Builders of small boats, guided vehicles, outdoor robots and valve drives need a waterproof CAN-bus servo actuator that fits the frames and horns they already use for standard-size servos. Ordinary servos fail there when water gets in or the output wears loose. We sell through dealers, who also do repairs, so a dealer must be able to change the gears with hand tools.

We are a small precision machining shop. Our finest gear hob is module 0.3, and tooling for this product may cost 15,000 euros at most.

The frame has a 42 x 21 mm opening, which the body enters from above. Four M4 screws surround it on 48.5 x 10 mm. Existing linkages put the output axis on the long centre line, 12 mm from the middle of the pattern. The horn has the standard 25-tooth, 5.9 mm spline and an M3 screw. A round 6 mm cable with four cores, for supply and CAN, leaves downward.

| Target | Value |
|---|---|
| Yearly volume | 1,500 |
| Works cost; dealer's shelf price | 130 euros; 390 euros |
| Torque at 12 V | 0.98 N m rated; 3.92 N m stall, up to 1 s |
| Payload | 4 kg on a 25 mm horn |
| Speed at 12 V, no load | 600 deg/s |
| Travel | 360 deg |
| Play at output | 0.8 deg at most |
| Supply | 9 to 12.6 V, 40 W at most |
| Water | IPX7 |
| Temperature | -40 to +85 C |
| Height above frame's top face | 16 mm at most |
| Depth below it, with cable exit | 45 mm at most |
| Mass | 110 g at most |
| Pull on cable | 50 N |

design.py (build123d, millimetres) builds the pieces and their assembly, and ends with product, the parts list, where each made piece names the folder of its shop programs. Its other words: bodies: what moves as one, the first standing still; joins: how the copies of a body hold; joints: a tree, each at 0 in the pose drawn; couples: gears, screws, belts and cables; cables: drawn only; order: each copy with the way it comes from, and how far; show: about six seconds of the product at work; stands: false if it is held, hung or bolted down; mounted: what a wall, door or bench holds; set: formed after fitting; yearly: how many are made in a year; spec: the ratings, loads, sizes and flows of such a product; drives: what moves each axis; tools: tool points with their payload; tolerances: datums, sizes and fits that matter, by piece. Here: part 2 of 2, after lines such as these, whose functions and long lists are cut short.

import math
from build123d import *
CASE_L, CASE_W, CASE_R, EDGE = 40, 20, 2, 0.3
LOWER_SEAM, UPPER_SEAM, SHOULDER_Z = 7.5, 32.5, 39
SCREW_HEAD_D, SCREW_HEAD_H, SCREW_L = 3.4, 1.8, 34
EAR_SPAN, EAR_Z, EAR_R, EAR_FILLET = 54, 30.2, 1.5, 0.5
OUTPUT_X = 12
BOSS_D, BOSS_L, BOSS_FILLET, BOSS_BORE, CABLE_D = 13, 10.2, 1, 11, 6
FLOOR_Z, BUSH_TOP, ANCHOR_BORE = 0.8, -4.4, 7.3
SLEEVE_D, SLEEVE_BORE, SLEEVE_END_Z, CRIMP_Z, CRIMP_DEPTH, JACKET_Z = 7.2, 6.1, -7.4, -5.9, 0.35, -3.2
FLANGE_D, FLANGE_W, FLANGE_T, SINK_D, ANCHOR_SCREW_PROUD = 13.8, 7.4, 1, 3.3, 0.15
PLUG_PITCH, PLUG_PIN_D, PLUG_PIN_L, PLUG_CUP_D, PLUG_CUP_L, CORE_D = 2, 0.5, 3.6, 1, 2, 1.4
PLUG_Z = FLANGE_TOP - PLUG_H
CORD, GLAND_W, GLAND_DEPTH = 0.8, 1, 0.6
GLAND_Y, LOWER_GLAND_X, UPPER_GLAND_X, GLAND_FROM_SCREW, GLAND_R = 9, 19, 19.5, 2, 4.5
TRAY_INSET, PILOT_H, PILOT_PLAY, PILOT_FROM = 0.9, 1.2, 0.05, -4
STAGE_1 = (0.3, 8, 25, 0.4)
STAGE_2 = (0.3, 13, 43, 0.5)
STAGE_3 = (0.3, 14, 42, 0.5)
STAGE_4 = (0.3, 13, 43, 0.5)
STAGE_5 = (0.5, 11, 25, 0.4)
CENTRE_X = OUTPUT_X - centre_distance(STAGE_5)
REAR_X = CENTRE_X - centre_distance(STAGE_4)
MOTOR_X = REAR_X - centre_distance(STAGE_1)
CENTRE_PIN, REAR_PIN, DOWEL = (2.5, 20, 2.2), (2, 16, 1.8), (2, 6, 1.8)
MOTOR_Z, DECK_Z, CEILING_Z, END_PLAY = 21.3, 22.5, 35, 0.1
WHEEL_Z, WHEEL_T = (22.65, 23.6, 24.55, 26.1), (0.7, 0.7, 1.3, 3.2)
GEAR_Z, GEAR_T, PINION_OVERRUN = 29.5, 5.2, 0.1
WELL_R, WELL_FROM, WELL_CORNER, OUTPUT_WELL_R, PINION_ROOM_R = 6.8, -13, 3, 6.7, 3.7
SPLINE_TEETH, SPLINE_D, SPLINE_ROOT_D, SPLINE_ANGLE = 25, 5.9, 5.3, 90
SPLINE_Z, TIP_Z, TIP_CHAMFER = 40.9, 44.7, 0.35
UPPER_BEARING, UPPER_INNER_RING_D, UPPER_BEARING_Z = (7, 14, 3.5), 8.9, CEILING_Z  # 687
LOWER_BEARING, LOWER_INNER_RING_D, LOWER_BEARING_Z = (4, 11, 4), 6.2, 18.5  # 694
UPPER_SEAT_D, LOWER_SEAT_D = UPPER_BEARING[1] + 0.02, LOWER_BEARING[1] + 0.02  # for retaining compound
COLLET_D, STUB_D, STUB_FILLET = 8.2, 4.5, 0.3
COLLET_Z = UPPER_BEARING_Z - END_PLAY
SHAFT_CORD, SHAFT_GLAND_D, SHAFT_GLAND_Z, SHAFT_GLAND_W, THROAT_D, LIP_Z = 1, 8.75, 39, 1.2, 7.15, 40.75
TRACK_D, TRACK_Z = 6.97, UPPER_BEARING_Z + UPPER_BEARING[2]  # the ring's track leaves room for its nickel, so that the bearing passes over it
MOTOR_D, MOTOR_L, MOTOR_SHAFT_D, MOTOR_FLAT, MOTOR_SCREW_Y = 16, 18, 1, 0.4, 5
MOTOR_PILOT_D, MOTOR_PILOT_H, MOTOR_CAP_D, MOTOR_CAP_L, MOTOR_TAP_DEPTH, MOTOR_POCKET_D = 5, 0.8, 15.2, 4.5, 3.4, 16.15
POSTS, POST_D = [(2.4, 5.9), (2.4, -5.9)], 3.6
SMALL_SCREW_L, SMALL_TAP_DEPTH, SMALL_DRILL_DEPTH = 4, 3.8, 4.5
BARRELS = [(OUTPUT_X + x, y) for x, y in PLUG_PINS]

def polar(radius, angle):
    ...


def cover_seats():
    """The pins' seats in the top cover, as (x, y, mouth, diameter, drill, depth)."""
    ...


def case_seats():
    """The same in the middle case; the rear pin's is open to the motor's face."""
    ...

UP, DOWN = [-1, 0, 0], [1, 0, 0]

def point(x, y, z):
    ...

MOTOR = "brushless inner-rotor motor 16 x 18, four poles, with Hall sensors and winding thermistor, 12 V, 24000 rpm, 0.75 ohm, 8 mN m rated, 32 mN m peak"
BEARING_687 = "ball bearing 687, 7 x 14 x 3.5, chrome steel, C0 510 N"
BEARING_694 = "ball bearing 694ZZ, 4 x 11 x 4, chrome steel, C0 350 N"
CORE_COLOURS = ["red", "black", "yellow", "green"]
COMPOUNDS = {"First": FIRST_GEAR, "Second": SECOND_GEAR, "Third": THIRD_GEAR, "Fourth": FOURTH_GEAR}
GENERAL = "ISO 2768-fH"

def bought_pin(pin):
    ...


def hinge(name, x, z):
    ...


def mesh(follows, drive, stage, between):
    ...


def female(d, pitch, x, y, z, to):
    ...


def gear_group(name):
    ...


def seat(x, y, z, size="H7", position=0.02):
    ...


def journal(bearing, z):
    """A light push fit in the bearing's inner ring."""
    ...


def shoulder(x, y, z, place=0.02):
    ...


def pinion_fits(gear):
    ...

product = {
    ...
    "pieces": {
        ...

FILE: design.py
        "Motor": {"bought": MOTOR, "material": "steel", "finish": "nickel steel", "grams": 15,
                  "threads": [female(1.6, 0.35, 0, side * MOTOR_SCREW_Y, 0, -MOTOR_TAP_DEPTH) for side in (1, -1)]},
        "Motor rotor": {"bought": MOTOR, "material": "steel", "finish": "steel", "grams": 4.5},
        "Upper bearing inner ring": {"bought": BEARING_687, "material": "steel", "finish": "steel", "grams": 0.6},
        "Upper bearing outer ring": {"bought": BEARING_687, "material": "steel", "finish": "steel", "grams": 1.5},
        "Lower bearing inner ring": {"bought": BEARING_694, "material": "steel", "finish": "steel", "grams": 0.5},
        "Lower bearing outer ring": {"bought": BEARING_694, "material": "steel", "finish": "steel", "grams": 1.2},
        "Centre pin": bought_pin(CENTRE_PIN),
        "Rear pin": bought_pin(REAR_PIN),
        "Dowel": bought_pin(DOWEL),
        "Encoder magnet": {"bought": "encoder magnet 3 x 2, NdFeB N35SH, diametric", "material": "steel", "finish": "nickel steel", "grams": 0.1},
        "Shaft O-ring": {"bought": "O-ring 7 x 1, low-temperature NBR 70, greased", "material": "rubber NBR", "finish": "black rubber"},
        "Upper seam O-ring": {"bought": "O-ring 30.5 x 0.8, silicone", "material": "silicone", "finish": "red rubber"},
        "Lower seam O-ring": {"bought": "O-ring 30 x 0.8, silicone", "material": "silicone", "finish": "red rubber"},
        "Case screw": {"bought": "socket cap screw M2 x 34, small head, stainless A2, with thread lock", "material": "stainless steel", "finish": "stainless steel",
                       "threads": [{"male": True, "d": 2, "pitch": 0.4, "from": [0, 0, 10 - SCREW_L], "to": [0, 0, -SCREW_L]}]},
        "Small screw": {"bought": "ISO7045 M1.6x4, thread lock"},
        "Anchor screw": {"bought": "countersunk cross-recess screw ISO 7046 M1.6 x 4, stainless A2, with thread lock", "material": "stainless steel", "finish": "stainless steel",
                         "threads": [{"male": True, "d": 1.6, "pitch": 0.35, "from": [0, 0, -FLANGE_T], "to": [0, 0, ANCHOR_SCREW_PROUD - SMALL_SCREW_L]}]},
        "Cable plug": {"bought": "pin plug 2 x 2, 2 mm, keyed, with solder cups, 4 A", "material": "brass", "finish": "black plastic", "grams": 0.1},
        "Cable socket": {"bought": "bottom-entry pin socket 2 x 2, 2 mm, 4 A", "material": "brass", "finish": "black plastic", "grams": 0.1},
        "Sensor header": {"bought": "board stacker pin header 1 x 5, 1.27 mm, 1 A", "material": "brass", "finish": "black plastic", "grams": 0.15},
        "Sensor socket": {"bought": "pin socket 1 x 5, 1.27 mm, 1 A", "material": "brass", "finish": "black plastic", "grams": 0.1},
    },
    # Gears and pins run in grease inside the sealed case, the motor lies in heat paste, and the boards are lacquered; none of these is drawn
    "bodies": {
        "case": ["Middle case-1"],
        "output": ["Output shaft-1", "Upper bearing inner ring-1", "Lower bearing inner ring-1", "Magnet holder-1", "Encoder magnet-1"],
        **{f"{name.lower()} gear": [f"{name} pinion-1", f"{name} gear wheel-1"] for name in COMPOUNDS},
        "rotor": ["Motor rotor-1", "Motor pinion-1"],
    },
    "joins": [
        # The ground seat centres each wheel and the keys carry the torque; retaining compound, on degreased faces, fills the keys' play and keeps the wheel on its shoulder.
        # A pinion's bore is reamed under size, and lapped to size with its wheel on; the lapping has no program
        *[[f"{name} gear wheel-1", f"{name} pinion-1", join] for name in COMPOUNDS for join in ("press", "glue")],
        ["Motor pinion-1", "Motor rotor-1", "glue"],  # retaining compound; the flat carries the torque
        ["Magnet holder-1", "Output shaft-1", "press"],
        ["Encoder magnet-1", "Magnet holder-1", "glue"],
        *[[pin, "Top cover-1", "press"] for pin in ("Centre pin-1", "Rear pin-1", "Dowel-1", "Dowel-2")],
        ["Lower bearing outer ring-1", "Middle case-1", "glue"],
        ["Upper bearing outer ring-1", "Top cover-1", "glue"],
        ["Cable bush-1", "Bottom cover-1", "press"],
        ["Cable plug-1", "Cable anchor-1", "glue"],  # potted, together with the cores and the jacket's end
        ["Thermal pad-1", "Bottom cover-1", "glue"],  # adhesive on one side
        *[[part, "Main board-1", "solder"] for part in ("Sensor header-1", "Cable socket-1", "Motor-1")],
        ["Sensor socket-1", "Sensor board-1", "solder"],
    ],
    "joints": [
        {**hinge("output", OUTPUT_X, GEAR_Z), "range": [-180, 180]},
        hinge("fourth gear", CENTRE_X, WHEEL_Z[3]),
        hinge("third gear", REAR_X, WHEEL_Z[2]),
        hinge("second gear", CENTRE_X, WHEEL_Z[1]),
        hinge("first gear", REAR_X, WHEEL_Z[0]),
        hinge("rotor", MOTOR_X, MOTOR_Z),
    ],
    "couples": [
        mesh("fourth gear", "output", STAGE_5, ["Fourth pinion-1", "Output shaft-1"]),
        mesh("third gear", "fourth gear", STAGE_4, ["Third pinion-1", "Fourth gear wheel-1"]),
        mesh("second gear", "third gear", STAGE_3, ["Second pinion-1", "Third gear wheel-1"]),
        mesh("first gear", "second gear", STAGE_2, ["First pinion-1", "Second gear wheel-1"]),
        mesh("rotor", "first gear", STAGE_1, ["Motor pinion-1", "First gear wheel-1"]),
    ],
    # The train passes 70% at a friction of 0.1 and 59% at 0.15: the motor's 8 and 32 mN m give 1.1 and 4.4 N m even then
    "drives": [{"joint": "output", "by": ["Motor-1", "Motor rotor-1"], "rated": 0.98, "peak": 3.92, "speed": 600, "brake": False}],
    "tools": [{"on": "Output shaft-1", "at": point(OUTPUT_X, 0, TIP_Z), "payload_kg": 4}],  # the rated torque on a 25 mm horn, which the user fits
    # Supply: 12 V (9 to 12.6), 3.3 A at most, by the red and black cores and the plug to the main board; the machine's stop circuit cuts it outside.
    # 3.3 V, 60 mA in the mean and 110 mA while sending: a step-down converter, for controller, CAN transceiver, Hall sensors and encoder.
    # CAN high and low: yellow and green cores and the plug to the transceiver.
    # Motor: three phase pins soldered to a bridge of six 12 A MOSFETs with gate drivers and a shunt; their heat goes through the pad into the cover.
    # The controller sets the phase current for 3.92 N m at stall, 5.1 A as a rule and 6.7 A at most; six more pins bring it the Hall sensors and the winding's thermistor.
    # Stall is a short peak: an I2t count cuts the current back to the rated 1.7 A after a second, and the winding's thermistor cuts it further from 130 C.
    # Encoder: on the sensor board, through the five-pin header and socket to the controller.
    # The cable is drawn cut short, and without the potting inside the anchor
    "cables": [
        {"d": CABLE_D, "finish": "black rubber", "through": [["case", point(OUTPUT_X, 0, JACKET_Z), DOWN], ["case", point(OUTPUT_X, 0, -BOSS_L - 12), DOWN]]},
        *[{"d": CORE_D, "finish": f"{colour} plastic", "through": [["case", point(x, y, JACKET_Z), UP], ["case", point(x, y, PLUG_Z - PLUG_CUP_L), UP]]}
          for (x, y), colour in zip(BARRELS, CORE_COLOURS)],
    ],
    # The servo is built spline down. Every gear drops straight onto its pin, and the case, with motor and boards already in it, closes over them
    "order": [
        {"put": ["Top cover-1"]},
        {"put": ["Centre pin-1", "Rear pin-1", "Dowel-1", "Dowel-2"], "from": DOWN, "travel": 10},
        {"put": ["Shaft O-ring-1"], "from": DOWN, "travel": 10},
        {"put": ["Upper bearing outer ring-1", "Upper bearing inner ring-1"], "from": DOWN, "travel": 22},
        {"group": "output", "steps": [
            {"put": ["Output shaft-1"]},
            {"put": ["Magnet holder-1"], "from": DOWN, "travel": 4},
            {"put": ["Encoder magnet-1"], "from": DOWN, "travel": 4}]},
        {"put": ["@output"], "from": DOWN, "travel": 28},
        *[step for name in reversed(COMPOUNDS) for step in (gear_group(name), {"put": [f"@{name.lower()} gear"], "from": DOWN, "travel": 22})],
        {"group": "case", "steps": [
            {"put": ["Middle case-1"]},
            {"put": ["Lower bearing outer ring-1", "Lower bearing inner ring-1"], "from": UP, "travel": 16},
            {"group": "motor", "steps": [{"put": ["Motor-1", "Motor rotor-1"]}, {"put": ["Motor pinion-1"], "from": UP, "travel": 5}]},
            {"put": ["@motor"], "from": DOWN, "travel": 24},
            {"put": ["Small screw-1", "Small screw-2"], "from": UP, "travel": 16},
            {"group": "sensor board", "steps": [{"put": ["Sensor board-1"]}, {"put": ["Sensor socket-1"], "from": DOWN, "travel": 4}]},
            {"put": ["@sensor board"], "from": DOWN, "travel": 14},
            {"put": ["Small screw-3", "Small screw-4"], "from": DOWN, "travel": 16},
            {"group": "main board", "steps": [{"put": ["Main board-1"]}, {"put": ["Sensor header-1", "Cable socket-1"], "from": UP, "travel": 4}]},
            {"put": ["@main board"], "from": DOWN, "travel": 12},
            {"put": ["Small screw-5", "Small screw-6"], "from": DOWN, "travel": 8},
            {"put": ["Upper seam O-ring-1"], "from": UP, "travel": 4}]},
        {"put": ["@case"], "from": DOWN, "travel": 22},
        # The cable comes with the anchor, and its free end goes through the boss and the bush. Closing the cover plugs it in
        {"group": "bottom cover", "steps": [
            {"put": ["Bottom cover-1"]},
            {"group": "cable end", "steps": [{"put": ["Cable anchor-1"]}, {"put": ["Cable plug-1"], "from": DOWN, "travel": 15}]},
            {"put": ["@cable end"], "from": UP, "travel": 18},
            {"put": ["Anchor screw-1", "Anchor screw-2"], "from": UP, "travel": 12},
            {"put": ["Cable bush-1"], "from": DOWN, "travel": 8},
            {"put": ["Thermal pad-1", "Lower seam O-ring-1"], "from": UP, "travel": 10}]},
        {"put": ["@bottom cover"], "from": DOWN, "travel": 12},
        {"put": [f"Case screw-{k}" for k in (1, 2, 3, 4)], "from": DOWN, "travel": 48},
    ],
    "show": [
        {"move": {"output": 60}, "seconds": 0.8},
        {"move": {"output": -60}, "seconds": 1.2},
        {"move": {"output": 180}, "seconds": 1.5},
        {"move": {"output": -180}, "seconds": 2},
        {"move": {"output": 0}, "seconds": 1},
    ],
    "stands": False,
    "mounted": ["Middle case-1"],
    "tolerances": {
        "Middle case": {"general": GENERAL, "features": [
            seat(OUTPUT_X, 0, LOWER_BEARING_Z + 1, "H6"), seat(MOTOR_X, 0, DECK_Z - 0.5), *[seat(x, y, z - 0.5) for x, y, z, *_ in case_seats()],
            seat(MOTOR_X, 0, MOTOR_Z - 5, "H8", 0.1), shoulder(OUTPUT_X + LOWER_SEAT_D / 2 - 0.5, 0, LOWER_BEARING_Z), shoulder((CENTRE_X + REAR_X) / 2, 0, DECK_Z),
            shoulder(0, GLAND_Y, UPPER_SEAM - GLAND_DEPTH),
            *[shoulder(POSTS[0][0], side * (GLAND_Y - TRAY_INSET - PILOT_PLAY), LOWER_SEAM - PILOT_H / 2) for side in (1, -1)]]},
        "Top cover": {"general": GENERAL, "features": [
            seat(OUTPUT_X, 0, UPPER_BEARING_Z + 1, "H6"), *[seat(x, y, z + 1) for x, y, z, *_ in cover_seats()],
            seat(OUTPUT_X, 0, SHAFT_GLAND_Z + SHAFT_GLAND_W / 2, "H8", 0.03),
            shoulder(OUTPUT_X + UPPER_SEAT_D / 2 - 0.5, 0, UPPER_BEARING_Z + UPPER_BEARING[2]), shoulder(CENTRE_X - PINION_ROOM_R + 1, 0, CEILING_Z)]},
        "Bottom cover": {"general": GENERAL, "features": [
            shoulder(0, GLAND_Y, LOWER_SEAM - GLAND_DEPTH), *[shoulder(0, side * (GLAND_Y - TRAY_INSET), LOWER_SEAM - PILOT_H) for side in (1, -1)],
            seat(OUTPUT_X, 0, BUSH_TOP / 2, "H9", 0.05)]},
        "Output shaft": {"general": GENERAL, "features": [
            journal(UPPER_BEARING, UPPER_BEARING_Z), journal(LOWER_BEARING, LOWER_BEARING_Z),
            {"at": [TRACK_D / 2, 0, SHAFT_GLAND_Z + SHAFT_GLAND_W / 2], "size": "h5", "ra": 0.2},
            shoulder(COLLET_D / 2 - 0.2, 0, COLLET_Z), shoulder(STUB_D / 2 - 0.1, 0, LOWER_BEARING_Z + LOWER_BEARING[2]),
            {"at": [SPLINE_D / 2, 0, TIP_Z - 2], "size": "h8", "position": 0.03}]},
        **{f"{name} pinion": {"general": GENERAL, "features": pinion_fits(gear)} for name, gear in COMPOUNDS.items()},
        **{f"{name} gear wheel": {"general": GENERAL, "features": [{"at": [*polar(gear["seat_d"] / 2, math.radians(gear["clock"])), gear["wheel_t"] / 2], "size": "JS9", "position": 0.02}]}
           for name, gear in COMPOUNDS.items()},
    },
    "spec": {
        "size": [TIP_Z + BOSS_L, CASE_W, EAR_SPAN], "mates": [["Output shaft-1", "M3"]],
        "grams": 91.5, "volts": 12, "watts": 40, "ip": 67, "celsius": [-40, 85],  # watts at stall; rated IPX7, with no figure for dust
        "loads": [{"joint": "output", "newton_metres": 3.92}],
    },
}
